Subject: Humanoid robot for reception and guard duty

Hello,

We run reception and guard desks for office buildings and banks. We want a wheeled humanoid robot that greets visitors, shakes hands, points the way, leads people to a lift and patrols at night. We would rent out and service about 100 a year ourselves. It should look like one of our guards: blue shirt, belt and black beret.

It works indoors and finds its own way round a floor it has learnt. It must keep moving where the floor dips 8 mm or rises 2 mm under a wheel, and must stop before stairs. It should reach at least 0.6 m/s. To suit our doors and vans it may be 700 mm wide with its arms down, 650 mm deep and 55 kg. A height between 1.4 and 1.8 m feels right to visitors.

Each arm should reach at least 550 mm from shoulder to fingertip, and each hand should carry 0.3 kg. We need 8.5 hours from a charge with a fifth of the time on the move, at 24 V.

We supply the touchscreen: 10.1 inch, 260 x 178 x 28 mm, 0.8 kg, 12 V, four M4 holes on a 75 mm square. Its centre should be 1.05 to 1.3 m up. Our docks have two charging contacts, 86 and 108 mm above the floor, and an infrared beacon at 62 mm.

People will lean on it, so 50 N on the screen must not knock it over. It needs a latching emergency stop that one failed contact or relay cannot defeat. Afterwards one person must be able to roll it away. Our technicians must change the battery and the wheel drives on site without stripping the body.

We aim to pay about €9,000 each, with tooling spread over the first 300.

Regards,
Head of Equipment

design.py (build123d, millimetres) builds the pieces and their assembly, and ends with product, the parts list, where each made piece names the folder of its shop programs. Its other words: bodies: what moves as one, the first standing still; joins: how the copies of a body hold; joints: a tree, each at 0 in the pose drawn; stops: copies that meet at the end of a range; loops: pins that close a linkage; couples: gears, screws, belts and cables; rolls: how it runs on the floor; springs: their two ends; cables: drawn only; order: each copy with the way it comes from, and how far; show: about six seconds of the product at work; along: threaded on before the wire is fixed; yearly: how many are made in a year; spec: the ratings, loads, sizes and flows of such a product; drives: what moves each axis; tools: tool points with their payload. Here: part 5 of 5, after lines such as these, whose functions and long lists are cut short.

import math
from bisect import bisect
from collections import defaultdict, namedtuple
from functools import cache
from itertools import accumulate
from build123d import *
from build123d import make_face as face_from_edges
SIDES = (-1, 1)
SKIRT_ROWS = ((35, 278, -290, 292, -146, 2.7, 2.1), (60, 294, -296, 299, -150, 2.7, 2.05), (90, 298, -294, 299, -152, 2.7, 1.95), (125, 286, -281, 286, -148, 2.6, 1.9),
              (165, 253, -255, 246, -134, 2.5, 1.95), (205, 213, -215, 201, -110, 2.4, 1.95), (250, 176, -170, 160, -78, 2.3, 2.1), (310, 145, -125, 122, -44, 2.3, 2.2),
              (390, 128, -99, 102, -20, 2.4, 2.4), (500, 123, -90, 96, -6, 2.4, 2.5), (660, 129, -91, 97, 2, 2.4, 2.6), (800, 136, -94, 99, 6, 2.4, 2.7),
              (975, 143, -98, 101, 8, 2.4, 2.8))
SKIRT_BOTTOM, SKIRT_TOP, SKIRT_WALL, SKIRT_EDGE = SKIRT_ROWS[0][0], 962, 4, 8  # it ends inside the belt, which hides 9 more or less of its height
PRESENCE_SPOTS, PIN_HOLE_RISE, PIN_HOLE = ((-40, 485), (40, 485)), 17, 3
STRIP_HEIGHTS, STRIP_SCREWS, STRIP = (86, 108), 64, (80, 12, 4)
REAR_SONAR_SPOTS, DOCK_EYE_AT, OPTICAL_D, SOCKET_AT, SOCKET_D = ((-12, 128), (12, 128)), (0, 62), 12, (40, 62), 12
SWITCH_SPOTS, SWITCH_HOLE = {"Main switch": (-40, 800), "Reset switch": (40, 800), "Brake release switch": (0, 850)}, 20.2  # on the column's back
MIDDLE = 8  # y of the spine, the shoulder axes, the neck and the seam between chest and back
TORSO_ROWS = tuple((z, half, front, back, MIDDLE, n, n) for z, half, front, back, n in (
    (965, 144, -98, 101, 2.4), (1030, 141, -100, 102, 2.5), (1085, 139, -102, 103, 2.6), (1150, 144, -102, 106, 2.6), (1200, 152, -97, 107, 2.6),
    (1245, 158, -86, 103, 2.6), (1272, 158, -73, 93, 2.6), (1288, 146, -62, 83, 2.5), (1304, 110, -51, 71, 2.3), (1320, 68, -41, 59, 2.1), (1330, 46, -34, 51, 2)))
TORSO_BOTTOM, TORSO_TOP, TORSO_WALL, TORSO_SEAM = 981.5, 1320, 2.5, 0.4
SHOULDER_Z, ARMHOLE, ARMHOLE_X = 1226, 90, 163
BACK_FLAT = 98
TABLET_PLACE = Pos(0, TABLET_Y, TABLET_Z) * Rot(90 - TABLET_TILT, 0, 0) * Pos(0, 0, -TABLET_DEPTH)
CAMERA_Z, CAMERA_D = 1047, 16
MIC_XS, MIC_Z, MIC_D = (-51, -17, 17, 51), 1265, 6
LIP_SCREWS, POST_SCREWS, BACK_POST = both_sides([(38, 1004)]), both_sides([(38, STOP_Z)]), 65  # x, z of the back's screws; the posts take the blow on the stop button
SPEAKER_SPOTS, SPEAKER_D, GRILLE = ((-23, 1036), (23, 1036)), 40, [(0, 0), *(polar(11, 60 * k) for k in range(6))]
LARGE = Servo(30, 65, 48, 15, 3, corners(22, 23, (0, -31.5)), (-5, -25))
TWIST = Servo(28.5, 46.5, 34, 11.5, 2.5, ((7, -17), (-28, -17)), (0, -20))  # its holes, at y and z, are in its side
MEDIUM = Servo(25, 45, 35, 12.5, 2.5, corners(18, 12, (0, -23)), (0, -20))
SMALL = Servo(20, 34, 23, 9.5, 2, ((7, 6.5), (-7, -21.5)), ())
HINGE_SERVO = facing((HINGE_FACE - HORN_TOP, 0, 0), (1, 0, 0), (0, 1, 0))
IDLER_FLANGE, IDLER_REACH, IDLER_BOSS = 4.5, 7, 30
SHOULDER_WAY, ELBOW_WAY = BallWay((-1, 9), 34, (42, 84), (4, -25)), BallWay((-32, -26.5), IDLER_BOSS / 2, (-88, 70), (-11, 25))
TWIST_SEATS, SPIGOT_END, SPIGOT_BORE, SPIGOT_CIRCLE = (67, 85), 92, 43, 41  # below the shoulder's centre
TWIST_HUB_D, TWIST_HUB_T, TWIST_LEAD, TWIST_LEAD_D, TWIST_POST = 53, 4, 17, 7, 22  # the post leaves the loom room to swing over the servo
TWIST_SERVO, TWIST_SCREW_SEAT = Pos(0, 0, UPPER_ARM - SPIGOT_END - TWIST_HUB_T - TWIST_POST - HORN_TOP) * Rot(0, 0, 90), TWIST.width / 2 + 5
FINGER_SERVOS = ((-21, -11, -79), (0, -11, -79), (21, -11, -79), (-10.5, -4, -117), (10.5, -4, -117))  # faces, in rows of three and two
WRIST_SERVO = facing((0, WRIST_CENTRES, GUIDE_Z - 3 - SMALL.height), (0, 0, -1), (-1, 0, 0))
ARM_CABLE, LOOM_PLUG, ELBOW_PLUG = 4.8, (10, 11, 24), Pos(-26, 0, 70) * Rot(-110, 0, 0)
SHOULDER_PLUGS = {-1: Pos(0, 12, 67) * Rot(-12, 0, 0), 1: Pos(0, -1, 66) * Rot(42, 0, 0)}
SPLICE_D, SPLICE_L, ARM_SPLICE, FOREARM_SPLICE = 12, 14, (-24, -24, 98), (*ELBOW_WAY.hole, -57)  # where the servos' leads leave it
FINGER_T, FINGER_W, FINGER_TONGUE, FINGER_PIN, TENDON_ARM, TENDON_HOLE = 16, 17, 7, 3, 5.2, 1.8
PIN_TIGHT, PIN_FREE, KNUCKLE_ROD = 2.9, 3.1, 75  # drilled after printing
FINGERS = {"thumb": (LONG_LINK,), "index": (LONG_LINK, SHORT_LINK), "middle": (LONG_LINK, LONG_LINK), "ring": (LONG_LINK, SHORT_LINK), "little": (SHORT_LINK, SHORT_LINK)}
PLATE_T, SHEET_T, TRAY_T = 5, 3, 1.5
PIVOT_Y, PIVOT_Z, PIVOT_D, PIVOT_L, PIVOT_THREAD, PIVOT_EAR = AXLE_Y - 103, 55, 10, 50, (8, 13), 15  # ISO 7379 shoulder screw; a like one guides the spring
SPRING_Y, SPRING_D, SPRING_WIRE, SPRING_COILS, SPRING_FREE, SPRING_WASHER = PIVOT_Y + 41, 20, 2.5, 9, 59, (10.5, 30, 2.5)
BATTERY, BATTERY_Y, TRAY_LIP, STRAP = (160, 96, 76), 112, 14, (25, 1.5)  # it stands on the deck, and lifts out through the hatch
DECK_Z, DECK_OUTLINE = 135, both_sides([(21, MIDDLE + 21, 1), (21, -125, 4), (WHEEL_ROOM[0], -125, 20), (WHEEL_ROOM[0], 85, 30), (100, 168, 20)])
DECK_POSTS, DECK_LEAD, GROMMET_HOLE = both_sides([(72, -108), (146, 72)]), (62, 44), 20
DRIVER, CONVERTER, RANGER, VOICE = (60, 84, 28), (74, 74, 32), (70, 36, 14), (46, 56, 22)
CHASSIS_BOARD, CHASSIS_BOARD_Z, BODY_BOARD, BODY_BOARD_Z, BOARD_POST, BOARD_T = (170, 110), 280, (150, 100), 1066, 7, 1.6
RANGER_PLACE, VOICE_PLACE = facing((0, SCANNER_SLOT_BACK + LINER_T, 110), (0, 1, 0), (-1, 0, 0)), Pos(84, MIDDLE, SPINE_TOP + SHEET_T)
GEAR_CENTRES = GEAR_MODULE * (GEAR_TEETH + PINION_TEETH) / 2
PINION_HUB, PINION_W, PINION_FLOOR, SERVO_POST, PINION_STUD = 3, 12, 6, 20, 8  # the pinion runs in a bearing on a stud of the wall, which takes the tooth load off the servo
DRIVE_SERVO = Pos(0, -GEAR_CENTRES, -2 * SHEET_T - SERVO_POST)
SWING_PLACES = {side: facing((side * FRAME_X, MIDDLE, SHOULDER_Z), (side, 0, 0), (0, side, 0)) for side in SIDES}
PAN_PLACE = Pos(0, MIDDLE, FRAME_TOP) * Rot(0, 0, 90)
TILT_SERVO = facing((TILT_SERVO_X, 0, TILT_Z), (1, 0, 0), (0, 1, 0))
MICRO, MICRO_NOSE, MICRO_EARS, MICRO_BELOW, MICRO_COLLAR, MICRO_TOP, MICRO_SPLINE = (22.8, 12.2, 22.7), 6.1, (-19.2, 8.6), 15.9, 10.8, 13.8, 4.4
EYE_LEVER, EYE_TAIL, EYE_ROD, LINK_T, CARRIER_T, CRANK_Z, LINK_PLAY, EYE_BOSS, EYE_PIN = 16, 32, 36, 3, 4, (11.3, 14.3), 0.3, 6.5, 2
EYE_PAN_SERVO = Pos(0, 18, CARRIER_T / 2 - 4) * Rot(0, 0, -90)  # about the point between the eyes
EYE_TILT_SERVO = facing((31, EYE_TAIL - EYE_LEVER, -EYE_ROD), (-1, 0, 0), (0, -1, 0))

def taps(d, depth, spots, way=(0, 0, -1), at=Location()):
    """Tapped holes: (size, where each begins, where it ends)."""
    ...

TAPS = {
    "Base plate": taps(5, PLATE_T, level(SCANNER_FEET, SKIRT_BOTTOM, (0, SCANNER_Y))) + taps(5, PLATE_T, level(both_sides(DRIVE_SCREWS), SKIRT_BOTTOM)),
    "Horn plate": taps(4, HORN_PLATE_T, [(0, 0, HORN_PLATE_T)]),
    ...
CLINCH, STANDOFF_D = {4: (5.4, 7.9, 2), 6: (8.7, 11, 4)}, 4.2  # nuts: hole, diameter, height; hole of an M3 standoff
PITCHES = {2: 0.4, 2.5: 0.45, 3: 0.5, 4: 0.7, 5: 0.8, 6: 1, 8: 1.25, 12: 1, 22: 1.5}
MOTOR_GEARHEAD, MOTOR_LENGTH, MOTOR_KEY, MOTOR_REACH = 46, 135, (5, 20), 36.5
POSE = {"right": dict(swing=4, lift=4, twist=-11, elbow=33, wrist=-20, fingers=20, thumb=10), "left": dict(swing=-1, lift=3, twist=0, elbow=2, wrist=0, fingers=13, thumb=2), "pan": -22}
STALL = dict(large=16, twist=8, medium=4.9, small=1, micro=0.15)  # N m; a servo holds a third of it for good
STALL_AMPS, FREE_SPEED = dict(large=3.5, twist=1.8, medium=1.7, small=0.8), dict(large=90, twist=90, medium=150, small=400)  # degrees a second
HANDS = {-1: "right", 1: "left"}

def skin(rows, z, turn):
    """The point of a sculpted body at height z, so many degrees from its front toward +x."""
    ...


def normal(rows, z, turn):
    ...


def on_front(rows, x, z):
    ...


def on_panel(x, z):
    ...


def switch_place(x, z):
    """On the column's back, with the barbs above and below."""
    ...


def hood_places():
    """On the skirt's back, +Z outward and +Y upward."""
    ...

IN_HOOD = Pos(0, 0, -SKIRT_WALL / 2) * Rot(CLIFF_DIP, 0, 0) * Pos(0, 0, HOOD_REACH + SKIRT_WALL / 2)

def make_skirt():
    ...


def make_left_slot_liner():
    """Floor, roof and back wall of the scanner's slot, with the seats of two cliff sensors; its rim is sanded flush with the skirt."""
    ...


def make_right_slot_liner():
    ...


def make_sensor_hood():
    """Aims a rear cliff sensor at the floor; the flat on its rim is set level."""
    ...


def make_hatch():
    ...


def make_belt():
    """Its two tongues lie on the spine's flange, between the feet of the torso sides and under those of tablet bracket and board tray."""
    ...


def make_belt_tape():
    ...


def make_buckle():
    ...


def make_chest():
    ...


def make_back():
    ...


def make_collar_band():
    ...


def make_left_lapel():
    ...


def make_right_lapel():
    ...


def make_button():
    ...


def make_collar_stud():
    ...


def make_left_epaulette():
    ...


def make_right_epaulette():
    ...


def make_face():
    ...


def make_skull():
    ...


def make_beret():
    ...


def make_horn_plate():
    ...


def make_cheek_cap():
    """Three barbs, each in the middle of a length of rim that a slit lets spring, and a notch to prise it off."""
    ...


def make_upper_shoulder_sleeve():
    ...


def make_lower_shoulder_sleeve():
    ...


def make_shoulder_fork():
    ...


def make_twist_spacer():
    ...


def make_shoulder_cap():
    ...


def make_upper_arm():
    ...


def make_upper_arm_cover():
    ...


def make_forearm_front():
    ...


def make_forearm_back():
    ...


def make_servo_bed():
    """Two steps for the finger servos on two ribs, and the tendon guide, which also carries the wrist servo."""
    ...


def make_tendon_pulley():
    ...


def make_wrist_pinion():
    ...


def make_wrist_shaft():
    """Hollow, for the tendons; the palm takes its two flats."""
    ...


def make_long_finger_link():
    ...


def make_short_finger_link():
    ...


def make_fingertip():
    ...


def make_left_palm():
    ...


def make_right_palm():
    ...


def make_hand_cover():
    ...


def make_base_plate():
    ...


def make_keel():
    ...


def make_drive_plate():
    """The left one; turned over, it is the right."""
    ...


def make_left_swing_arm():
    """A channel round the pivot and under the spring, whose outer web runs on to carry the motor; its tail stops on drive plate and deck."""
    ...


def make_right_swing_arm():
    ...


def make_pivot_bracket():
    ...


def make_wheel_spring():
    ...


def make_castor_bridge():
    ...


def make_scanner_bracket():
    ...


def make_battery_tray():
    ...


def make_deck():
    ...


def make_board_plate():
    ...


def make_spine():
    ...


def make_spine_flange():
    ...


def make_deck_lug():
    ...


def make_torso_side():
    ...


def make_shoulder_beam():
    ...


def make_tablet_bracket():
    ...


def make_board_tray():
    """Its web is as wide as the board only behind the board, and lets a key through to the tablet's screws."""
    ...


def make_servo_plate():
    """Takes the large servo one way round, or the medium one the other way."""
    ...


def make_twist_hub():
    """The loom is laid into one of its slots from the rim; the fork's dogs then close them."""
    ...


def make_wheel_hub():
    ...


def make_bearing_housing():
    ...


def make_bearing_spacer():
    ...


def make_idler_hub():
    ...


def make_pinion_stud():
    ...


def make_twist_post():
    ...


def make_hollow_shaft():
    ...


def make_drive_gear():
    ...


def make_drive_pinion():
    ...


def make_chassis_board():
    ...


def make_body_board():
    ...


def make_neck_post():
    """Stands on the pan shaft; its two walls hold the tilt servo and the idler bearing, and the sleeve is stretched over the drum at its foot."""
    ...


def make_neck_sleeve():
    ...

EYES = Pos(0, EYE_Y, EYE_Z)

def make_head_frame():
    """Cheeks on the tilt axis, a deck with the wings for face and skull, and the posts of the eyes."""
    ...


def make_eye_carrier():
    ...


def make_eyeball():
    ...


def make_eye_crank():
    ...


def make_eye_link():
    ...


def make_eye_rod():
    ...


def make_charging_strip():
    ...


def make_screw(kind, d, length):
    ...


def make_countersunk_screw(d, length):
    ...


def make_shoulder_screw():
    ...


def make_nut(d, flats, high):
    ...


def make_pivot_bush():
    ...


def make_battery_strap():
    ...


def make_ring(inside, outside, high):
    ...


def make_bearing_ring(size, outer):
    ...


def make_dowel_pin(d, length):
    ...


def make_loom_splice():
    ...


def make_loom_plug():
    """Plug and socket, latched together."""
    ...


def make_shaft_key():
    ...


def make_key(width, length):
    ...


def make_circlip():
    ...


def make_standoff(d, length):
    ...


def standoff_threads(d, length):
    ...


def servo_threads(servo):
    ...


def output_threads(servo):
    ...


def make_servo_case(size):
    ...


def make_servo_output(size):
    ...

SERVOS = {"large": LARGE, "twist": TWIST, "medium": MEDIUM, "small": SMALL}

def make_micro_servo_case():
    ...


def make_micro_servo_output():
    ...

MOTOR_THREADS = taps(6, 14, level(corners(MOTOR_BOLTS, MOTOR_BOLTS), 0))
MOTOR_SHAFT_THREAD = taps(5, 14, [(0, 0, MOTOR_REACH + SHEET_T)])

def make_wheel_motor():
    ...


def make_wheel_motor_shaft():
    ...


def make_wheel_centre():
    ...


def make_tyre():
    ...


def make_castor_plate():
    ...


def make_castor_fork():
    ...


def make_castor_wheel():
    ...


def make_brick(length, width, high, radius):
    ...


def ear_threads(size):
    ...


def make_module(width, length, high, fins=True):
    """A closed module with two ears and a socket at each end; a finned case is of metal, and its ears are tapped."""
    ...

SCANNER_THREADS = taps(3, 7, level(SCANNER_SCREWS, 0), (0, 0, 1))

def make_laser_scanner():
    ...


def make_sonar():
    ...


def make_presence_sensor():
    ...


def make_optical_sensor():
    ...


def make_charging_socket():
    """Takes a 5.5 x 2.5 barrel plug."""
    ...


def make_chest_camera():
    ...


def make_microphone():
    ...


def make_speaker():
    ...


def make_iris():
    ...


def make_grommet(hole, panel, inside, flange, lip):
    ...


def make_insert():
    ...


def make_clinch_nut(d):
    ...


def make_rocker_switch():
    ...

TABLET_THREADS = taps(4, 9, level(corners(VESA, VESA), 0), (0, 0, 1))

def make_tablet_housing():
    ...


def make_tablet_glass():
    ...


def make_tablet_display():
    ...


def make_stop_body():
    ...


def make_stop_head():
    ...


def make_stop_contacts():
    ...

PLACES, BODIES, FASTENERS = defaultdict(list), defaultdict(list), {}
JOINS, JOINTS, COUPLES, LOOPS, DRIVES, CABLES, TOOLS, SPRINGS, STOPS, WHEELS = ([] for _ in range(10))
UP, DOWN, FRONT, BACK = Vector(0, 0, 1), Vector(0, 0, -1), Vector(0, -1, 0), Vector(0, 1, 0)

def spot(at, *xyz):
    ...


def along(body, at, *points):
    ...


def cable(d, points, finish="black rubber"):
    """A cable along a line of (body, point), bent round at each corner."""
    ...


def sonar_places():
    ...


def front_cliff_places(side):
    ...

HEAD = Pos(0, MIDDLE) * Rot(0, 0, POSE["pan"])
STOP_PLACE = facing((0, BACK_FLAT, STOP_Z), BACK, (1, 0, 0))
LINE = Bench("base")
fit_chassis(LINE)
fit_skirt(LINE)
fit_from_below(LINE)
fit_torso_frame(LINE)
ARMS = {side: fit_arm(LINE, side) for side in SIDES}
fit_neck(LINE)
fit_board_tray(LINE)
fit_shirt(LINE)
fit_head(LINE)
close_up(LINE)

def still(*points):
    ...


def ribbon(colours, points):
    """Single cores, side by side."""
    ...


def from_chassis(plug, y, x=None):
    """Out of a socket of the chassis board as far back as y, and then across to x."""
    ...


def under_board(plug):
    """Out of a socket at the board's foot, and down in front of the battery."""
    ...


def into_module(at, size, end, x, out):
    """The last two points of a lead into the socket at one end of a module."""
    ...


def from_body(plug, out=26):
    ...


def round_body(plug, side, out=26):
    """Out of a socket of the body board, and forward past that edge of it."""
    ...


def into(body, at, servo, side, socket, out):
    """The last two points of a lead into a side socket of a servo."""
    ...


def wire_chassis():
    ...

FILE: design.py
def wire_skirt():
    """All that leaves the skirt is plugged in at the hatch."""
    def inside(z, turn):
        return skin(SKIRT_ROWS, z, turn) - normal(SKIRT_ROWS, z, turn) * 2 * SKIRT_WALL

    def past_battery(side, x):
        return still((side * 92, 56, 196), (side * 92, 178, 150), (x, 214, 118))

    cable(3, under_board("sonar") + into_module(RANGER_PLACE, RANGER, 1, 26, 66))
    for at in sonar_places():
        x, y, _ = spot(at)
        run = still(*[inside(z, math.copysign(turn, x)) for z, turn in ((140, 150), (220, 130), (230, 110), (230, 85), (210, 50))]) if y > 0 else []
        cable(2, along("base", at, (0, 0, -18), (0, 0, -28)) + run + into_module(RANGER_PLACE, RANGER, 1, -x / 12 if y < 0 else -x, 28))
    for x, z in PRESENCE_SPOTS:
        cable(2, from_chassis("presence", 56) + still((-70, 56, 350), (-70, -40, 400)) + along("base", on_front(SKIRT_ROWS, x, z), (0, 0, -30), (0, 0, -16)))
    for plug, (x, z) in zip(("switch", "reset", "release"), SWITCH_SPOTS.values()):
        cable(3, from_chassis(plug, 84) + still((x, 76, 420)) + along("base", switch_place(x, z), (3.5, 0, -38), (3.5, 0, -22)))
    for side in SIDES:
        for at in front_cliff_places(side):
            cable(2, from_chassis("front cliff", 60, -108) + still((-108, -50, 290), (-60, -128, 230)) + along("base", at, (0, 0, -50), (0, 0, -16)))
    for at in hood_places():
        x = math.copysign(100, at.position.X)
        cable(2, from_chassis("rear cliff", 76) + still((x, 76, 236), (x, 150, 160)) + along("base", at * IN_HOOD, (0, 0, -40), (0, 0, -16)))
    for z, side in zip(STRIP_HEIGHTS, SIDES):
        x = side * STRIP_SCREWS / 2
        cable(2.5, under_board("dock") + past_battery(side, 2 * x) + along("base", on_panel(x, z), (0, 0, -24), (0, 0, -SKIRT_WALL - 4)), "red rubber" if side < 0 else "black rubber")
    cable(2.5, under_board("socket") + past_battery(1, 50) + along("base", on_panel(*SOCKET_AT), (0, -4, -30), (0, -4, -18.5)))
    cable(2, from_chassis("beacon", 56, -92) + past_battery(-1, -50) + along("base", on_panel(*DOCK_EYE_AT), (0, 0, -28), (0, 0, -16)))


def wire_chest():
    def to_tablet(x, y):
        return along("base", TABLET_PLACE, (x, y, -34), (x, y, 6))

    cable(4, round_body("tablet", 1, 20) + still((20, -24, 1110)) + to_tablet(-4, 3))
    cable(4, from_body("stop", 20) + along("base", STOP_PLACE, (10, 40, -36), (10, 14, -36)))
    cable(3, along("base", on_front(TORSO_ROWS, 0, CAMERA_Z), (0, 0, -22), (0, 0, -46)) + to_tablet(0, -4))
    cable(3, into_module(VOICE_PLACE, VOICE, -1, 12, 24)[::-1] + still((60, -44, 1100)) + to_tablet(4, 3))
    for x, z in SPEAKER_SPOTS:
        back = BACK_FLAT - TORSO_WALL - 5.5
        ribbon(("red", "black"), still((x, back, z), (x, 83, z), (x, 80, 1012), (80 + x / 4, 62, 1008)) + into_module(VOICE_PLACE, VOICE, 1, x / 4, 22))
    for x in MIC_XS:
        at, side = on_front(TORSO_ROWS, x, MIC_Z), x // abs(x)
        cable(1.2, along("base", at, (0, 0, -3.2), (0, 0, -8)) + still((side * 56, -64, MIC_Z - 10), (side * 56, -56, 1220), (side * 56, -46, 1030))
              + into_module(VOICE_PLACE, VOICE, -1, x / 8 - 6, 26))


def wire_arm(side):
    """Swing and lift have a lead each from the body board. The arm's cable carries two more fused branches, one for twist and elbow and one for the hand.
    Each servo's lead is spliced on, so that no servo's socket carries another's current."""
    name, (sleeve, fork, upper, forearm) = HANDS[side], ARMS[side]
    shoulder, fork_body, upper_body, forearm_body = (f"{name} {link}" for link in ("shoulder", "shoulder fork", "upper arm", "forearm"))
    swing, lift, twist, elbow = SWING_PLACES[side] * DRIVE_SERVO, sleeve * HINGE_SERVO, upper * TWIST_SERVO, forearm * HINGE_SERVO
    wrap, lane = IDLER_BOSS / 2 + 3, sum(ELBOW_WAY.xs) / 2  # at the elbow it lies round the idler boss, behind the cheek
    in_arm, in_forearm = along(upper_body, upper, ARM_SPLICE), along(forearm_body, forearm, FOREARM_SPLICE)

    def through_shaft(plug, out, x, y):
        start = from_body(f"{name} {plug}", out)
        return start + still((side * x, start[-1][1].Y, 1150), (side * x, 50, SHOULDER_Z), (side * x, MIDDLE + y, SHOULDER_Z))

    def shoulder_plug(*zs):
        return along(fork_body, fork * SHOULDER_PLUGS[side], *[(0, 0, z) for z in zs])

    def elbow_plug(*zs):
        return along(upper_body, upper * ELBOW_PLUG, *[(0, 0, z) for z in zs])

    end = LOOM_PLUG[2] / 2 - 2
    cable(2.5, from_body(f"{name} swing", 32) + into("base", swing, LARGE, side, 1, 56))
    cable(2.5, through_shaft("lift", 26, 84, side * 3) + along(shoulder, sleeve, (3, 0, -58), (8.5, -25, -57), (9, -27, -36)) + into(shoulder, lift, LARGE, -1, 1, 13))
    cable(ARM_CABLE, through_shaft("arm", 19, 76, -side * 2) + along(shoulder, sleeve, (-2, 2, -61), (2, -26, -57), (3, -27, -42), (4, -28, 14)) + shoulder_plug(-18, -end))
    cable(ARM_CABLE, shoulder_plug(end) + along(fork_body, fork, *[(0, -side * TWIST_LEAD, SPIGOT_END + z) for z in (-8, 15)]) + in_arm)
    cable(ARM_CABLE, in_arm + elbow_plug(-25, -end))
    cable(ARM_CABLE, elbow_plug(end, 23) + along(upper_body, upper, (lane, wrap, 24), (lane + 4.3, wrap, -wrap * math.tan(math.radians(POSE[name]["elbow"] / 2))))
          + along(forearm_body, forearm, (lane + 4.3, 20.5, -16), (*ELBOW_WAY.hole, -36)) + in_forearm)
    cable(2.5, in_arm + along(upper_body, upper, (-18, -28, 80)) + into(upper_body, twist, TWIST, -1, 0, 22))
    cable(2.5, in_forearm + along(forearm_body, forearm, (-7, 26, -48)) + into(forearm_body, elbow, LARGE, 1, 1, 14))
    for k, (x, face, z) in enumerate(FINGER_SERVOS):
        y, edge = face + SMALL.height / 2, math.copysign(24.5, x)
        if k < 3:
            run = [(x, y, -57), (x, y, z + SMALL.nose - 3)]
        else:
            run = [(0.8 * edge, 19, -57), (edge, 18.5, -72), (edge, 18.5, -148), (edge, y, -148), (x, y, -148), (x, y, z + SMALL.nose - SMALL.length + 3)]
        cable(1.6, in_forearm + along(forearm_body, forearm, *run))
    cable(1.6, in_forearm + along(forearm_body, forearm, (0, -24, -57))
          + along(forearm_body, forearm * WRIST_SERVO, *[(0, SMALL.nose - SMALL.length + y, -SMALL.height / 2) for y in (-18, 3)]))


def wire_head():
    pan, eyes = PAN_PLACE * DRIVE_SERVO * Rot(0, 0, 180), HEAD * EYES
    cable(3, from_body("neck", 16) + still((GEAR_CENTRES, 56, 1150)) + into("base", pan, MEDIUM, -1, 0, 28))
    cable(3, into("base", pan, MEDIUM, 1, 1, 24)[::-1] + still((2, -24, 1225), (2, MIDDLE - 1, 1225)) + along("neck", HEAD, (2, -1, 1345), (2.5, -28, 1370))
          + into("neck", HEAD * TILT_SERVO, MEDIUM, -1, 1, 20))
    for y, body, at, run in ((-1, "head", EYE_TILT_SERVO, [(-14, -9, 1456)]), (2.5, "eye carrier", EYE_PAN_SERVO, [])):
        ribbon(("black", "red", "white"), round_body("eyes", -1, 12) + still((-2.5, MIDDLE + y, 1110)) + along("neck", HEAD, (-2.5, y, 1340), (-8, -24, 1366), (-14, -24, 1400))
               + along("head", HEAD, (-14 + y, -24, 1452), *run) + along(body, eyes * at, *[(MICRO_NOSE - MICRO[0] - x, 0, -12) for x in (13, 0)]))


wire_chassis()
wire_skirt()
wire_chest()
wire_head()
for side in SIDES:
    wire_arm(side)


if __name__ == "__main__":
    assembly = Compound(children=[
        *[at * make_base_plate() for at in PLACES["Base plate"]],  # Base plate
        *[at * make_spine() for at in PLACES["Spine"]],  # Spine
        *[at * make_keel() for at in PLACES["Keel"]],  # Keel
        *[at * make_drive_plate() for at in PLACES["Drive plate"]],  # Drive plate
        *[at * make_deck_lug() for at in PLACES["Deck lug"]],  # Deck lug
        *[at * make_spine_flange() for at in PLACES["Spine flange"]],  # Spine flange
        *[at * make_board_plate() for at in PLACES["Board plate"]],  # Board plate
        *[at * make_pivot_bracket() for at in PLACES["Pivot bracket"]],  # Pivot bracket
        *[at * make_right_swing_arm() for at in PLACES["Right swing arm"]],  # Right swing arm
        *[at * make_left_swing_arm() for at in PLACES["Left swing arm"]],  # Left swing arm
        *[at * make_loom_splice() for at in PLACES["Loom splice"]],  # Loom splice
        *[at * make_loom_plug() for at in PLACES["Loom plug"]],  # Loom plug
        *[at * make_pivot_bush() for at in PLACES["Pivot bush"]],  # Pivot bush
        *[at * make_shoulder_screw() for at in PLACES["Shoulder screw"]],  # Shoulder screw
        *[at * make_nut(8, 13, 6.8) for at in PLACES["Nut M8, thread lock"]],  # Nut M8, thread lock
        *[at * make_wheel_spring() for at in PLACES["Wheel spring"]],  # Wheel spring
        *[at * make_ring(*SPRING_WASHER) for at in PLACES["Spring seat"]],  # Spring seat
        *[at * make_castor_bridge() for at in PLACES["Castor bridge"]],  # Castor bridge
        *[at * make_clinch_nut(6) for at in PLACES["Clinch nut M6"]],  # Clinch nut M6
        *[at * make_clinch_nut(4) for at in PLACES["Clinch nut M4"]],  # Clinch nut M4
        *[at * make_battery_strap() for at in PLACES["Battery strap"]],  # Battery strap
        *[at * make_grommet(GROMMET_HOLE, SHEET_T, 14, 25, 2.5) for at in PLACES["Grommet"]],  # Grommet
        *[at * make_castor_plate() for at in PLACES["Castor plate"]],  # Castor plate
        *[at * make_castor_fork() for at in PLACES["Castor fork"]],  # Castor fork
        *[at * make_castor_wheel() for at in PLACES["Castor wheel"]],  # Castor wheel
        *[at * make_wheel_motor() for at in PLACES["Wheel motor"]],  # Wheel motor
        *[at * make_wheel_motor_shaft() for at in PLACES["Wheel motor shaft"]],  # Wheel motor shaft
        *[at * make_key(*MOTOR_KEY) for at in PLACES["Wheel key"]],  # Wheel key
        *[at * make_wheel_hub() for at in PLACES["Wheel hub"]],  # Wheel hub
        *[at * make_ring(5.3, 20, 2) for at in PLACES["Hub washer"]],  # Hub washer
        *[at * make_wheel_centre() for at in PLACES["Wheel centre"]],  # Wheel centre
        *[at * make_tyre() for at in PLACES["Tyre"]],  # Tyre
        *[at * make_standoff(6, DECK_Z - SKIRT_BOTTOM) for at in PLACES["Deck post"]],  # Deck post
        *[at * make_deck() for at in PLACES["Deck"]],  # Deck
        *[at * make_battery_tray() for at in PLACES["Battery tray"]],  # Battery tray
        *[at * make_optical_sensor() for at in PLACES["Cliff sensor"]],  # Cliff sensor
        *[at * make_sensor_hood() for at in PLACES["Sensor hood"]],  # Sensor hood
        *[at * make_ring(3, STANDOFF_D, SHEET_T + BOARD_POST) for at in PLACES["Board standoff"]],  # Board standoff
        *[at * make_scanner_bracket() for at in PLACES["Scanner bracket"]],  # Scanner bracket
        *[at * make_laser_scanner() for at in PLACES["Laser scanner"]],  # Laser scanner
        *[at * make_module(*DRIVER) for at in PLACES["Wheel driver"]],  # Wheel driver
        *[at * make_module(*CONVERTER) for at in PLACES["Servo converter"]],  # Servo converter
        *[at * make_chassis_board() for at in PLACES["Chassis board"]],  # Chassis board
        *[at * make_skirt() for at in PLACES["Skirt"]],  # Skirt
        *[at * make_right_slot_liner() for at in PLACES["Right slot liner"]],  # Right slot liner
        *[at * make_left_slot_liner() for at in PLACES["Left slot liner"]],  # Left slot liner
        *[at * make_module(*RANGER, fins=False) for at in PLACES["Ranging module"]],  # Ranging module
        *[at * make_sonar() for at in PLACES["Ultrasonic transducer"]],  # Ultrasonic transducer
        *[at * make_optical_sensor() for at in PLACES["Dock receiver"]],  # Dock receiver
        *[at * make_charging_socket() for at in PLACES["Charging socket"]],  # Charging socket
        *[at * make_nut(SOCKET_D, 14, 4.3) for at in PLACES["Charging socket nut"]],  # Charging socket nut
        *[at * make_presence_sensor() for at in PLACES["Presence sensor"]],  # Presence sensor
        *[at * make_charging_strip() for at in PLACES["Charging strip"]],  # Charging strip
        *[at * make_rocker_switch() for at in PLACES["Main switch"]],  # Main switch
        *[at * make_rocker_switch() for at in PLACES["Reset switch"]],  # Reset switch
        *[at * make_rocker_switch() for at in PLACES["Brake release switch"]],  # Brake release switch
        *[at * make_insert() for at in PLACES["Insert"]],  # Insert
        *[at * make_belt() for at in PLACES["Belt"]],  # Belt
        *[at * make_belt_tape() for at in PLACES["Belt tape"]],  # Belt tape
        *[at * make_torso_side() for at in PLACES["Torso side"]],  # Torso side
        *[at * make_module(*VOICE, fins=False) for at in PLACES["Voice module"]],  # Voice module
        *[at * make_shoulder_beam() for at in PLACES["Shoulder beam"]],  # Shoulder beam
        *[at * make_tablet_bracket() for at in PLACES["Tablet bracket"]],  # Tablet bracket
        *[at * make_bearing_housing() for at in PLACES["Bearing housing"]],  # Bearing housing
        *[at * make_bearing_ring("6805", outer=False) for at in PLACES["Bearing 6805 inner ring"]],  # Bearing 6805 inner ring
        *[at * make_bearing_ring("6805", outer=True) for at in PLACES["Bearing 6805 outer ring"]],  # Bearing 6805 outer ring
        *[at * make_shoulder_fork() for at in PLACES["Shoulder fork"]],  # Shoulder fork
        *[at * make_bearing_ring("6810", outer=False) for at in PLACES["Bearing 6810 inner ring"]],  # Bearing 6810 inner ring
        *[at * make_bearing_ring("6810", outer=True) for at in PLACES["Bearing 6810 outer ring"]],  # Bearing 6810 outer ring
        *[at * make_twist_spacer() for at in PLACES["Twist spacer"]],  # Twist spacer
        *[at * make_twist_hub() for at in PLACES["Twist hub"]],  # Twist hub
        *[at * make_twist_post() for at in PLACES["Twist post"]],  # Twist post
        *[at * make_servo_case("twist") for at in PLACES["Twist servo"]],  # Twist servo
        *[at * make_servo_output("twist") for at in PLACES["Twist servo output"]],  # Twist servo output
        *[at * make_horn_plate() for at in PLACES["Horn plate"]],  # Horn plate
        *[at * make_grommet(TWIST_LEAD_D, TWIST_HUB_T, 5, 9, 1) for at in PLACES["Small grommet"]],  # Small grommet
        *[at * make_servo_case("medium") for at in PLACES["Medium servo"]],  # Medium servo
        *[at * make_servo_output("medium") for at in PLACES["Medium servo output"]],  # Medium servo output
        *[at * make_upper_arm() for at in PLACES["Upper arm"]],  # Upper arm
        *[at * make_upper_arm_cover() for at in PLACES["Upper arm cover"]],  # Upper arm cover
        *[at * make_upper_shoulder_sleeve() for at in PLACES["Upper shoulder sleeve"]],  # Upper shoulder sleeve
        *[at * make_servo_case("large") for at in PLACES["Large servo"]],  # Large servo
        *[at * make_servo_output("large") for at in PLACES["Large servo output"]],  # Large servo output
        *[at * make_idler_hub() for at in PLACES["Idler hub"]],  # Idler hub
        *[at * make_bearing_ring("688", outer=False) for at in PLACES["Bearing 688 inner ring"]],  # Bearing 688 inner ring
        *[at * make_bearing_ring("688", outer=True) for at in PLACES["Bearing 688 outer ring"]],  # Bearing 688 outer ring
        *[at * make_lower_shoulder_sleeve() for at in PLACES["Lower shoulder sleeve"]],  # Lower shoulder sleeve
        *[at * make_hollow_shaft() for at in PLACES["Hollow shaft"]],  # Hollow shaft
        *[at * make_cheek_cap() for at in PLACES["Cheek cap"]],  # Cheek cap
        *[at * make_shoulder_cap() for at in PLACES["Shoulder cap"]],  # Shoulder cap
        *[at * make_forearm_back() for at in PLACES["Forearm back"]],  # Forearm back
        *[at * make_servo_bed() for at in PLACES["Servo bed"]],  # Servo bed
        *[at * make_servo_case("small") for at in PLACES["Small servo"]],  # Small servo
        *[at * make_servo_output("small") for at in PLACES["Small servo output"]],  # Small servo output
        *[at * make_wrist_pinion() for at in PLACES["Wrist pinion"]],  # Wrist pinion
        *[at * make_tendon_pulley() for at in PLACES["Tendon pulley"]],  # Tendon pulley
        *[at * make_wrist_shaft() for at in PLACES["Wrist shaft"]],  # Wrist shaft
        *[at * make_bearing_ring("6803", outer=False) for at in PLACES["Bearing 6803 inner ring"]],  # Bearing 6803 inner ring
        *[at * make_bearing_ring("6803", outer=True) for at in PLACES["Bearing 6803 outer ring"]],  # Bearing 6803 outer ring
        *[at * make_right_palm() for at in PLACES["Right palm"]],  # Right palm
        *[at * make_long_finger_link() for at in PLACES["Long finger link"]],  # Long finger link
        *[at * make_fingertip() for at in PLACES["Fingertip"]],  # Fingertip
        *[at * make_dowel_pin(FINGER_PIN, 16) for at in PLACES["Finger pin"]],  # Finger pin
        *[at * make_short_finger_link() for at in PLACES["Short finger link"]],  # Short finger link

        *[at * make_dowel_pin(FINGER_PIN, KNUCKLE_ROD) for at in PLACES["Knuckle pin"]],  # Knuckle pin
        *[at * make_forearm_front() for at in PLACES["Forearm front"]],  # Forearm front
        *[at * make_bearing_spacer() for at in PLACES["Bearing spacer"]],  # Bearing spacer
        *[at * make_shaft_key() for at in PLACES["Shaft key"]],  # Shaft key
        *[at * make_drive_gear() for at in PLACES["Drive gear"]],  # Drive gear
        *[at * make_circlip() for at in PLACES["Circlip"]],  # Circlip
        *[at * make_servo_plate() for at in PLACES["Servo plate"]],  # Servo plate
        *[at * make_drive_pinion() for at in PLACES["Drive pinion"]],  # Drive pinion
        *[at * make_pinion_stud() for at in PLACES["Pinion stud"]],  # Pinion stud
        *[at * make_bearing_ring("6802", outer=False) for at in PLACES["Bearing 6802 inner ring"]],  # Bearing 6802 inner ring
        *[at * make_bearing_ring("6802", outer=True) for at in PLACES["Bearing 6802 outer ring"]],  # Bearing 6802 outer ring
        *[at * make_standoff(4, SERVO_POST) for at in PLACES["Servo post"]],  # Servo post
        *[at * make_left_palm() for at in PLACES["Left palm"]],  # Left palm
        *[at * make_hand_cover() for at in PLACES["Hand cover"]],  # Hand cover
        *[at * make_neck_post() for at in PLACES["Neck post"]],  # Neck post
        *[at * make_chest() for at in PLACES["Chest"]],  # Chest
        *[at * make_button() for at in PLACES["Button"]],  # Button
        *[at * make_microphone() for at in PLACES["Microphone"]],  # Microphone
        *[at * make_chest_camera() for at in PLACES["Chest camera"]],  # Chest camera
        *[at * make_right_lapel() for at in PLACES["Right lapel"]],  # Right lapel
        *[at * make_collar_stud() for at in PLACES["Collar stud"]],  # Collar stud
        *[at * make_right_epaulette() for at in PLACES["Right epaulette"]],  # Right epaulette
        *[at * make_left_lapel() for at in PLACES["Left lapel"]],  # Left lapel
        *[at * make_left_epaulette() for at in PLACES["Left epaulette"]],  # Left epaulette
        *[at * make_tablet_housing() for at in PLACES["Tablet housing"]],  # Tablet housing
        *[at * make_tablet_glass() for at in PLACES["Tablet glass"]],  # Tablet glass
        *[at * make_tablet_display() for at in PLACES["Tablet display"]],  # Tablet display
        *[at * make_board_tray() for at in PLACES["Board tray"]],  # Board tray
        *[at * make_standoff(4, BACK_POST) for at in PLACES["Back post"]],  # Back post
        *[at * make_body_board() for at in PLACES["Body board"]],  # Body board
        *[at * make_speaker() for at in PLACES["Speaker"]],  # Speaker
        *[at * make_back() for at in PLACES["Back"]],  # Back
        *[at * make_collar_band() for at in PLACES["Collar band"]],  # Collar band
        *[at * make_stop_head() for at in PLACES["Stop button head"]],  # Stop button head
        *[at * make_stop_body() for at in PLACES["Stop button body"]],  # Stop button body
        *[at * make_ring(22, 29, 6) for at in PLACES["Stop button nut"]],  # Stop button nut
        *[at * make_stop_contacts() for at in PLACES["Stop button contacts"]],  # Stop button contacts
        *[at * make_buckle() for at in PLACES["Buckle"]],  # Buckle
        *[at * make_head_frame() for at in PLACES["Head frame"]],  # Head frame
        *[at * make_micro_servo_case() for at in PLACES["Micro servo"]],  # Micro servo
        *[at * make_micro_servo_output() for at in PLACES["Micro servo output"]],  # Micro servo output
        *[at * make_eye_crank() for at in PLACES["Eye crank"]],  # Eye crank
        *[at * make_eye_rod() for at in PLACES["Eye rod"]],  # Eye rod
        *[at * make_eye_carrier() for at in PLACES["Eye carrier"]],  # Eye carrier
        *[at * make_eyeball() for at in PLACES["Eyeball"]],  # Eyeball
        *[at * make_dowel_pin(EYE_PIN, 16) for at in PLACES["Eye pin"]],  # Eye pin
        *[at * make_iris() for at in PLACES["Iris"]],  # Iris
        *[at * make_eye_link() for at in PLACES["Eye link"]],  # Eye link
        *[at * make_neck_sleeve() for at in PLACES["Neck sleeve"]],  # Neck sleeve
        *[at * make_face() for at in PLACES["Face"]],  # Face
        *[at * make_skull() for at in PLACES["Skull"]],  # Skull
        *[at * make_beret() for at in PLACES["Beret"]],  # Beret
        *[at * make_brick(*BATTERY, 5) for at in PLACES["Battery"]],  # Battery
        *[at * make_hatch() for at in PLACES["Hatch"]],  # Hatch
        *[at * make_screw("ISO7380", 4, 10) for at in PLACES["Button screw M4x10"]],  # Button screw M4x10
        *[at * make_screw("ISO7380", 4, 6) for at in PLACES["Button screw M4x6"]],  # Button screw M4x6
        *[at * make_screw("ISO7380", 4, 8) for at in PLACES["Button screw M4x8"]],  # Button screw M4x8
        *[at * make_screw("ISO7380", 5, 10) for at in PLACES["Button screw M5x10, thread lock"]],  # Button screw M5x10, thread lock
        *[at * make_screw("ISO7380", 6, 12) for at in PLACES["Button screw M6x12, thread lock"]],  # Button screw M6x12, thread lock
        *[at * make_screw("ISO7380", 6, 16) for at in PLACES["Button screw M6x16"]],  # Button screw M6x16
        *[at * make_screw("ISO4762", 2.5, 8) for at in PLACES["Cap screw M2.5x8"]],  # Cap screw M2.5x8
        *[at * make_screw("ISO4762", 2.5, 10) for at in PLACES["Cap screw M2.5x10"]],  # Cap screw M2.5x10
        *[at * make_screw("ISO4762", 2, 6) for at in PLACES["Cap screw M2x6"]],  # Cap screw M2x6
        *[at * make_screw("ISO4762", 2, 8) for at in PLACES["Cap screw M2x8"]],  # Cap screw M2x8
        *[at * make_screw("ISO4762", 3, 10) for at in PLACES["Cap screw M3x10"]],  # Cap screw M3x10
        *[at * make_screw("ISO4762", 3, 30) for at in PLACES["Cap screw M3x30"]],  # Cap screw M3x30
        *[at * make_screw("ISO4762", 3, 6) for at in PLACES["Cap screw M3x6, thread lock"]],  # Cap screw M3x6, thread lock
        *[at * make_screw("ISO4762", 3, 8) for at in PLACES["Cap screw M3x8"]],  # Cap screw M3x8
        *[at * make_screw("ISO4762", 4, 10) for at in PLACES["Cap screw M4x10, thread lock"]],  # Cap screw M4x10, thread lock
        *[at * make_screw("ISO4762", 4, 12) for at in PLACES["Cap screw M4x12"]],  # Cap screw M4x12
        *[at * make_screw("ISO4762", 4, 8) for at in PLACES["Cap screw M4x8, thread lock"]],  # Cap screw M4x8, thread lock
        *[at * make_screw("ISO4762", 5, 12) for at in PLACES["Cap screw M5x12"]],  # Cap screw M5x12
        *[at * make_screw("ISO4762", 5, 16) for at in PLACES["Cap screw M5x16"]],  # Cap screw M5x16
        *[at * make_screw("ISO4762", 5, 8) for at in PLACES["Cap screw M5x8, thread lock"]],  # Cap screw M5x8, thread lock
        *[at * make_screw("ISO4762", 6, 10) for at in PLACES["Cap screw M6x10, thread lock"]],  # Cap screw M6x10, thread lock
        *[at * make_countersunk_screw(3, 8) for at in PLACES["Countersunk screw M3x8"]],  # Countersunk screw M3x8
        *[at * make_screw("TAPPING", 2.2, 9.5) for at in PLACES["Tapping screw 2.2x9.5"]],  # Tapping screw 2.2x9.5
        *[at * make_screw("TAPPING", 2.9, 13) for at in PLACES["Tapping screw 2.9x13"]],  # Tapping screw 2.9x13
        *[at * make_screw("TAPPING", 2.9, 22) for at in PLACES["Tapping screw 2.9x22"]],  # Tapping screw 2.9x22
        *[at * make_screw("TAPPING", 2.9, 9.5) for at in PLACES["Tapping screw 2.9x9.5"]],  # Tapping screw 2.9x9.5
        *[at * make_screw("TAPPING", 4.2, 16) for at in PLACES["Tapping screw 4.2x16"]],  # Tapping screw 4.2x16
    ])

BLUE, BLACK, SILVER, WHITE, GREY = "#0c0cb4 paint", "#0b0a0a paint", "#c6c6c8 paint", "#f4f2f4 paint", "#1c1c1e paint"
MADE = {
    ("mild steel S235", GREY): ("Base plate", "Keel", "Drive plate", "Spine", "Spine flange", "Deck lug", "Board plate", "Pivot bracket", "Left swing arm", "Right swing arm", "Castor bridge", "Scanner bracket", "Deck",
                                "Battery tray", "Torso side", "Shoulder beam", "Tablet bracket", "Board tray", "Servo plate"),
    ("mild steel S235", "zinc steel"): ("Horn plate",),
    ("spring steel", "oiled spring steel"): ("Wheel spring",),
    ("aluminium 6061-T6", "aluminium"): ("Wheel hub", "Bearing housing", "Hollow shaft", "Bearing spacer", "Idler hub", "Twist hub", "Twist post"),
    ("steel C45", "blackened steel"): ("Drive gear", "Drive pinion", "Pinion stud"),
    ("brass C360", "nickel"): ("Charging strip",),
    ("FR4", "green"): ("Chassis board", "Body board"),
    ("PA6", BLACK): ("Skirt",),
    ("ABS", BLUE): ("Chest", "Back"),
    ("PA12", BLACK): ("Belt", "Beret", "Hatch", "Left slot liner", "Right slot liner", "Sensor hood"),
    ("PA12", BLUE): ("Upper shoulder sleeve", "Lower shoulder sleeve", "Shoulder fork", "Upper arm", "Upper arm cover", "Forearm front", "Forearm back", "Cheek cap", "Left palm", "Right palm",
                     "Hand cover", "Long finger link", "Short finger link", "Fingertip"),
    ("PA12", "white plastic"): ("Twist spacer", "Servo bed", "Tendon pulley", "Wrist pinion", "Wrist shaft", "Neck post", "Head frame", "Eye carrier", "Eye crank", "Eye link", "Eye rod"),
    ("resin", BLUE): ("Shoulder cap", "Collar band", "Left lapel", "Right lapel"),
    ("resin", BLACK): ("Left epaulette", "Right epaulette"),
    ("resin", SILVER): ("Face", "Skull"),
    ("silicone", "#f4f2f4 plastic"): ("Neck sleeve",),
    ("resin", WHITE): ("Buckle", "Button", "Collar stud", "Eyeball")}


def threads(holes, male=False):
    return [{"male": male, "d": d, "pitch": PITCHES[d], "from": a, "to": b} for d, a, b in holes]


def bought(name, material, finish, grams, female=(), male=()):
    return {"bought": name, "material": material, "finish": finish, "grams": grams, **({"threads": threads(female) + threads(male, True)} if female or male else {})}


def servo_pieces(size, case, grams):
    name = f"serial bus servo 12 V, {STALL[size]} N m and {STALL_AMPS[size]} A at stall, {FREE_SPEED[size]} degrees a second unloaded, steel gears, magnetic encoder, {case}"
    return {f"{size.capitalize()} servo": bought(name, "aluminium", "black plastic", 0.88 * grams, servo_threads(SERVOS[size])),
            f"{size.capitalize()} servo output": bought(name, "steel", "aluminium", 0.12 * grams, output_threads(SERVOS[size]))}


def plain(value):
    """Vectors and tuples as lists of numbers."""
    if isinstance(value, dict):
        return {key: plain(item) for key, item in value.items()}
    if isinstance(value, (list, tuple, Vector)):
        return [plain(item) for item in value]
    return round(value, 4) if isinstance(value, float) else value


CASTOR = "swivel castor, top plate 60 x 60, 50 x 20 rubber, 40 kg"
GEARMOTOR = "brushless gear motor 24 V 60 W, 80 mm flange, planetary 40:1, with Hall encoder and spring-applied brake 0.5 N m, 24 V 5 W"
WHEEL = "drive wheel 180 x 36, polyurethane tyre on an aluminium centre"
TOUCHSCREEN = "touchscreen computer 10.1 inch, 12 V 12 W, VESA 75, with camera and wireless link"
STOP_BUTTON = "emergency stop switch, latching mushroom head, 22 mm hole, 3 NC, 24 V 3 A"
SOCKET = "charging socket for a 5.5 x 2.5 barrel plug, M12 x 1 bush with nut, 30 V 5 A"
MICRO_SERVO = "micro servo 9 g, 5 V, 0.15 N m, with potentiometer"
THIN_BEARING = "thin section bearing 50 x 65 x 7, radial, 6.1 kN"
BOUGHT = {
    "Castor plate": bought(CASTOR, "steel", "zinc steel", 86),
    "Castor fork": bought(CASTOR, "steel", "zinc steel", 93),
    "Castor wheel": bought(CASTOR, "rubber", "black rubber", 33),
    "Wheel motor": bought(GEARMOTOR, "aluminium", "aluminium", 2630, MOTOR_THREADS),
    "Wheel motor shaft": bought(GEARMOTOR, "steel", "steel", 120, MOTOR_SHAFT_THREAD),
    "Wheel key": bought("parallel key DIN 6885 A 5 x 5 x 20", "steel", "steel", 3.7),
    "Shaft key": bought("parallel key DIN 6885 B 8 x 7 x 12", "steel", "steel", 5.3),
    "Shoulder screw": bought("shoulder screw 10 x 50, M8, ISO 7379, 12.9", "steel", "blackened steel", 45.1, male=taps(PIVOT_THREAD[0], PIVOT_THREAD[1] - 2.8, [(0, 0, -2.8)])),
    "Nut M8, thread lock": {"bought": "ISO4032 M8"},
    "Pivot bush": bought("flanged plain bush 10 x 12 x 7, flange 18, plastic", "plastic", "#55565a plastic", 0.56),
    "Spring seat": bought("large or penny washer ISO7093 M10, 30 x 2.5, zinc steel", "steel", "zinc steel", 12.2),
    "Hub washer": bought("wide washer 5.3 x 20 x 2", "steel", "zinc steel", 4.6),
    "Wheel centre": bought(WHEEL, "aluminium", "aluminium", 400),
    "Tyre": bought(WHEEL, "polyurethane", "black rubber", 330),
    "Battery": bought("lithium-ion battery 24 V 20 Ah, 30 A, 28 cells 21700 in four rows of seven, 160 x 96 x 76, with a protection board that reads its own thermistor", "plastic", "black plastic", 2700),
    "Battery strap": bought("hook-and-loop cinch strap 25 x 600", "fabric", "black fabric", 15),
    "Belt tape": bought("self-adhesive foam tape 9 x 3", "foam", "black foam", 3),
    "Wheel driver": bought("brushless motor driver 24 V 6 A, speed, direction and brake inputs", "aluminium", "black plastic", 170, ear_threads(DRIVER)),
    "Servo converter": bought("step-down converter 24 V to 12 V 30 A, current-limited, potted", "aluminium", "aluminium", 300, ear_threads(CONVERTER)),
    "Deck post": bought("hexagon standoff M6 x 100, female both ends", "steel", "zinc steel", 62, standoff_threads(6, DECK_Z - SKIRT_BOTTOM)),
    "Servo post": bought("hexagon standoff M4 x 20, female both ends", "steel", "zinc steel", 5, standoff_threads(4, SERVO_POST)),
    "Back post": bought("hexagon standoff M4 x 65, female both ends", "steel", "zinc steel", 20, standoff_threads(4, BACK_POST)),
    "Board standoff": {"bought": "STANDOFF M3x10"},
    **{f"Clinch nut M{d}": {"bought": f"CLINCH M{d}"} for d in CLINCH},
    "Insert": {"bought": "INSERT M4x4"},
    "Loom splice": bought("crimp splice connectors, five, for 4 mm2 each, 20 A, under heat-shrink", "copper", "black plastic", 4),
    "Loom plug": bought("in-line latching connector pair, six poles, 3 mm pitch, 8 A", "plastic", "black plastic", 3),
    "Small grommet": bought("slit rubber grommet, hole 7, panel 4, bore 5", "rubber", "black rubber", 0.2),
    "Grommet": bought("rubber grommet, hole 20, panel 3, bore 14", "rubber", "black rubber", 2.6),
    "Laser scanner": bought("laser scanner 360 degrees, 25 m, 5 V 2 W", "plastic", "black plastic", 190, SCANNER_THREADS),
    "Ultrasonic transducer": bought("ultrasonic transducer 40 kHz, 16 mm, sender or receiver", "plastic", "#55565a plastic", 6),
    "Ranging module": bought("ultrasonic ranging module for four pairs of transducers, with drivers and amplifiers, 5 V 0.5 W, serial", "plastic", "black plastic", 35),
    "Cliff sensor": bought("time-of-flight floor sensor, 12 mm, range 500 mm, 10 ms, 5 V 0.1 W, open-collector output", "plastic", "black plastic", 4),
    "Dock receiver": bought("infrared beacon receiver 38 kHz, 12 mm, 5 V", "plastic", "black plastic", 4),
    "Charging socket": bought(SOCKET, "plastic", "black plastic", 4, male=taps(SOCKET_D, 10, [(0, 0, 0)])),
    "Charging socket nut": bought(SOCKET, "brass", "nickel", 2, taps(SOCKET_D, 4.3, [(0, 0, 4.3)])),
    "Voice module": bought("USB voice module: four biased microphone inputs, echo cancelling, amplifier for two loudspeakers, 5 V 3 W", "plastic", "black plastic", 45),
    "Presence sensor": bought("infrared presence sensor, 12 mm, 5 V", "plastic", "#d8dadc plastic", 4),
    "Main switch": bought("round rocker switch, hole 20, 24 V 16 A", "plastic", "black plastic", 6),
    "Reset switch": bought("round rocker switch, momentary, hole 20, 24 V 6 A", "plastic", "black plastic", 6),
    "Brake release switch": bought("round rocker switch, momentary, two poles, hole 20, 24 V 6 A", "plastic", "yellow plastic", 6),
    "Chest camera": bought("USB camera 2 megapixel, 16 mm barrel, 5 V", "plastic", "black plastic", 12),
    "Microphone": bought("electret microphone 6 mm, -42 dB, with bezel and leads", "aluminium", "black plastic", 0.2),
    "Speaker": bought("loudspeaker 40 mm, 8 ohm, 2 W", "steel", "black plastic", 9),
    "Tablet housing": bought(TOUCHSCREEN, "plastic", "#ececec plastic", 560, TABLET_THREADS),
    "Tablet glass": bought(TOUCHSCREEN, "glass", "black plastic", 70),
    "Tablet display": bought(TOUCHSCREEN, "glass", "#129ee0 plastic", 150),
    "Stop button head": bought(STOP_BUTTON, "plastic", "red plastic", 14),
    "Stop button body": bought(STOP_BUTTON, "plastic", "black plastic", 14, male=taps(22, 12.5, [(0, 0, -0.5)])),
    "Stop button nut": bought(STOP_BUTTON, "plastic", "black plastic", 4, taps(22, 6, [(0, 0, 6)])),
    "Stop button contacts": bought(STOP_BUTTON, "plastic", "black plastic", 28),
    **servo_pieces("large", "65 x 30 x 48", 190),
    **servo_pieces("twist", "46.5 x 28.5 x 34", 85),
    **servo_pieces("medium", "45 x 25 x 35", 75),
    **servo_pieces("small", "34 x 20 x 23", 28),
    "Micro servo": bought(MICRO_SERVO, "plastic", "blue plastic", 8.3),
    "Micro servo output": bought(MICRO_SERVO, "plastic", "white plastic", 0.7, taps(2, 6, [(0, 0, MICRO_TOP)])),
    "Iris": bought("glass iris cabochon, 12 mm", "glass", "#3f86b8 plastic", 0.4),
    "Circlip": {**bought("shaft circlip DIN 471 25 x 1.2, groove 23.9 x 1.3", "spring steel", "blackened steel", 1.9), "flexible": True},
    "Finger pin": {"bought": "ISO2338 3x16"},
    "Knuckle pin": bought("ground stainless shaft 3 x 75, chamfered", "stainless steel", "stainless steel", 4.2),
    "Eye pin": {"bought": "ISO2338 2x16"},
    **{f"Bearing {size} {ring} ring": {"bought": f"BEARING {size}"} for size in ("688", "6802", "6803", "6805") for ring in ("inner", "outer")},
    **{f"Bearing 6810 {ring} ring": bought(THIN_BEARING, "steel", "steel", grams) for ring, grams in (("inner", 20), ("outer", 32))},
    **{piece: {"bought": f"{kind} {'M' * (kind != 'TAPPING')}{d}x{length}"} for piece, (kind, d, length) in FASTENERS.items()}}


def hand(name, curl):
    return {f"{name} {finger}": curl / 3 if finger == "thumb" else curl for finger in FINGERS}


product = plain({
    "name": "Humanoid security and reception robot",
    "yearly": 100,
    "pieces": {**{piece: {"folder": piece.lower().replace(" ", "_"), "material": material, "finish": finish, **({"threads": threads(TAPS[piece])} if piece in TAPS else {})}
                  for (material, finish), pieces in MADE.items() for piece in pieces}, **BOUGHT},
    "bodies": BODIES,
    "joins": JOINS,
    "joints": JOINTS,
    "loops": LOOPS,
    "couples": COUPLES,
    "drives": DRIVES,
    "tools": TOOLS,
    "springs": SPRINGS,
    "stops": STOPS,
    "rolls": {"along": FRONT, "wheels": WHEELS},
    # Rails. 24 V, 30 A at peak: from the battery through a 30 A fuse on the chassis board. The dock's strips and the socket charge it at 2 A, each through its own diode, and a fuse.
    # Behind the main switch, 3 A: the relay coils, the brakes, 12 V 2 A for body board and tablet, and 5 V 2 A and 3.3 V on each board.
    # Behind two stop relays in series: 24 V to the wheel drivers (2 x 6 A at peak, fuse 15 A) and to the servo converter (16 A, fuse 20 A), which sends 12 V, limited to 30 A, up the spine.
    # Bus servos have their own drivers and encoders. The body board feeds them in nine branches, each with a 5 A fuse. At stall the neck takes 3.4 A; in each arm swing and lift take 3.5 A each,
    # twist with elbow 5.3 A, and the hand's six 4.8 A. The arm's cable has five cores of 0.5 mm2 (two feeds, two returns, data); the servos' leads are flat, 3 x 0.5 mm2, the hand's 3 x 0.34 mm2.
    # Stop button: two of its contacts drop one relay each, and the controller reads both contacts and both relays. They stay off until the reset switch is pressed, and the rail is precharged through a PTC fuse.
    # With them, or with the power, the wheel brakes close. The third contact drops a relay for each arm, which shorts its shoulder and elbow servos through 0.22 ohm, so that they brake it as it sinks.
    # Brake release switch: while it is held, the brakes open through a 1 A fuse ahead of the main switch, and the robot can be rolled. It shuts down with a tenth of its charge left for that.
    # Wheel motors and their encoders: a driver each, with a power and a signal lead from the chassis board. Brakes, scanner, ranging module, presence and cliff sensors and dock receiver: a lead each to that board.
    # Ultrasonic transducers: a lead each to the ranging module. Microphones and speakers: to the voice module, which goes to the tablet by USB, as the camera does. Eye servos: 5 V and pulses from the body board.
    # The white ones are the fingers' lines, of braided polyethylene, and the PTFE liners that lead them from the servo bed to the knuckles; the blue ones are their elastic cords.
    "cables": CABLES,
    "order": LINE.steps,
    "show": [{"move": {"roll": 300, "neck pan": 19, "neck tilt": 8, "eye pan": 8}, "seconds": 1.5},
             {"move": {"right swing": 30, "right elbow": 35, "right twist": 15, "right lift": 4, "neck tilt": 14, "eye pan": 0, "eye tilt": 8, **hand("right", -15)}, "seconds": 1.2},
             {"move": {"right elbow": 22, "right wrist": 10, **hand("right", 18)}, "seconds": 0.8},
             {"move": {"left swing": 65, "left lift": 35, "left twist": -25, "left elbow": 50, "left wrist": 60, **hand("left", 55), "left thumb": 0, "left index": -10, "right swing": 0, "right elbow": -15,
                       "right twist": 0, "right wrist": -30, **hand("right", 0), "neck pan": 60, "neck tilt": -5, "eye pan": 12, "eye tilt": 0}, "seconds": 1.6},
             {"move": {"left elbow": 15, "neck pan": 19, "eye pan": 0}, "seconds": 0.9}],
    # The watts are summed from the parts: 35 standing with the brakes shut, 48 on the move; with a fifth of the time on the move, 38. Nine tenths of 480 Wh last 11.4 hours at that, and 9 on patrol; with a fifth lost to age, 9.1 and 7.2
    "spec": {"grams": 48000, "size": [620, 572, 1604], "volts": 24, "watts": 38, "run_hours": 9.1}})
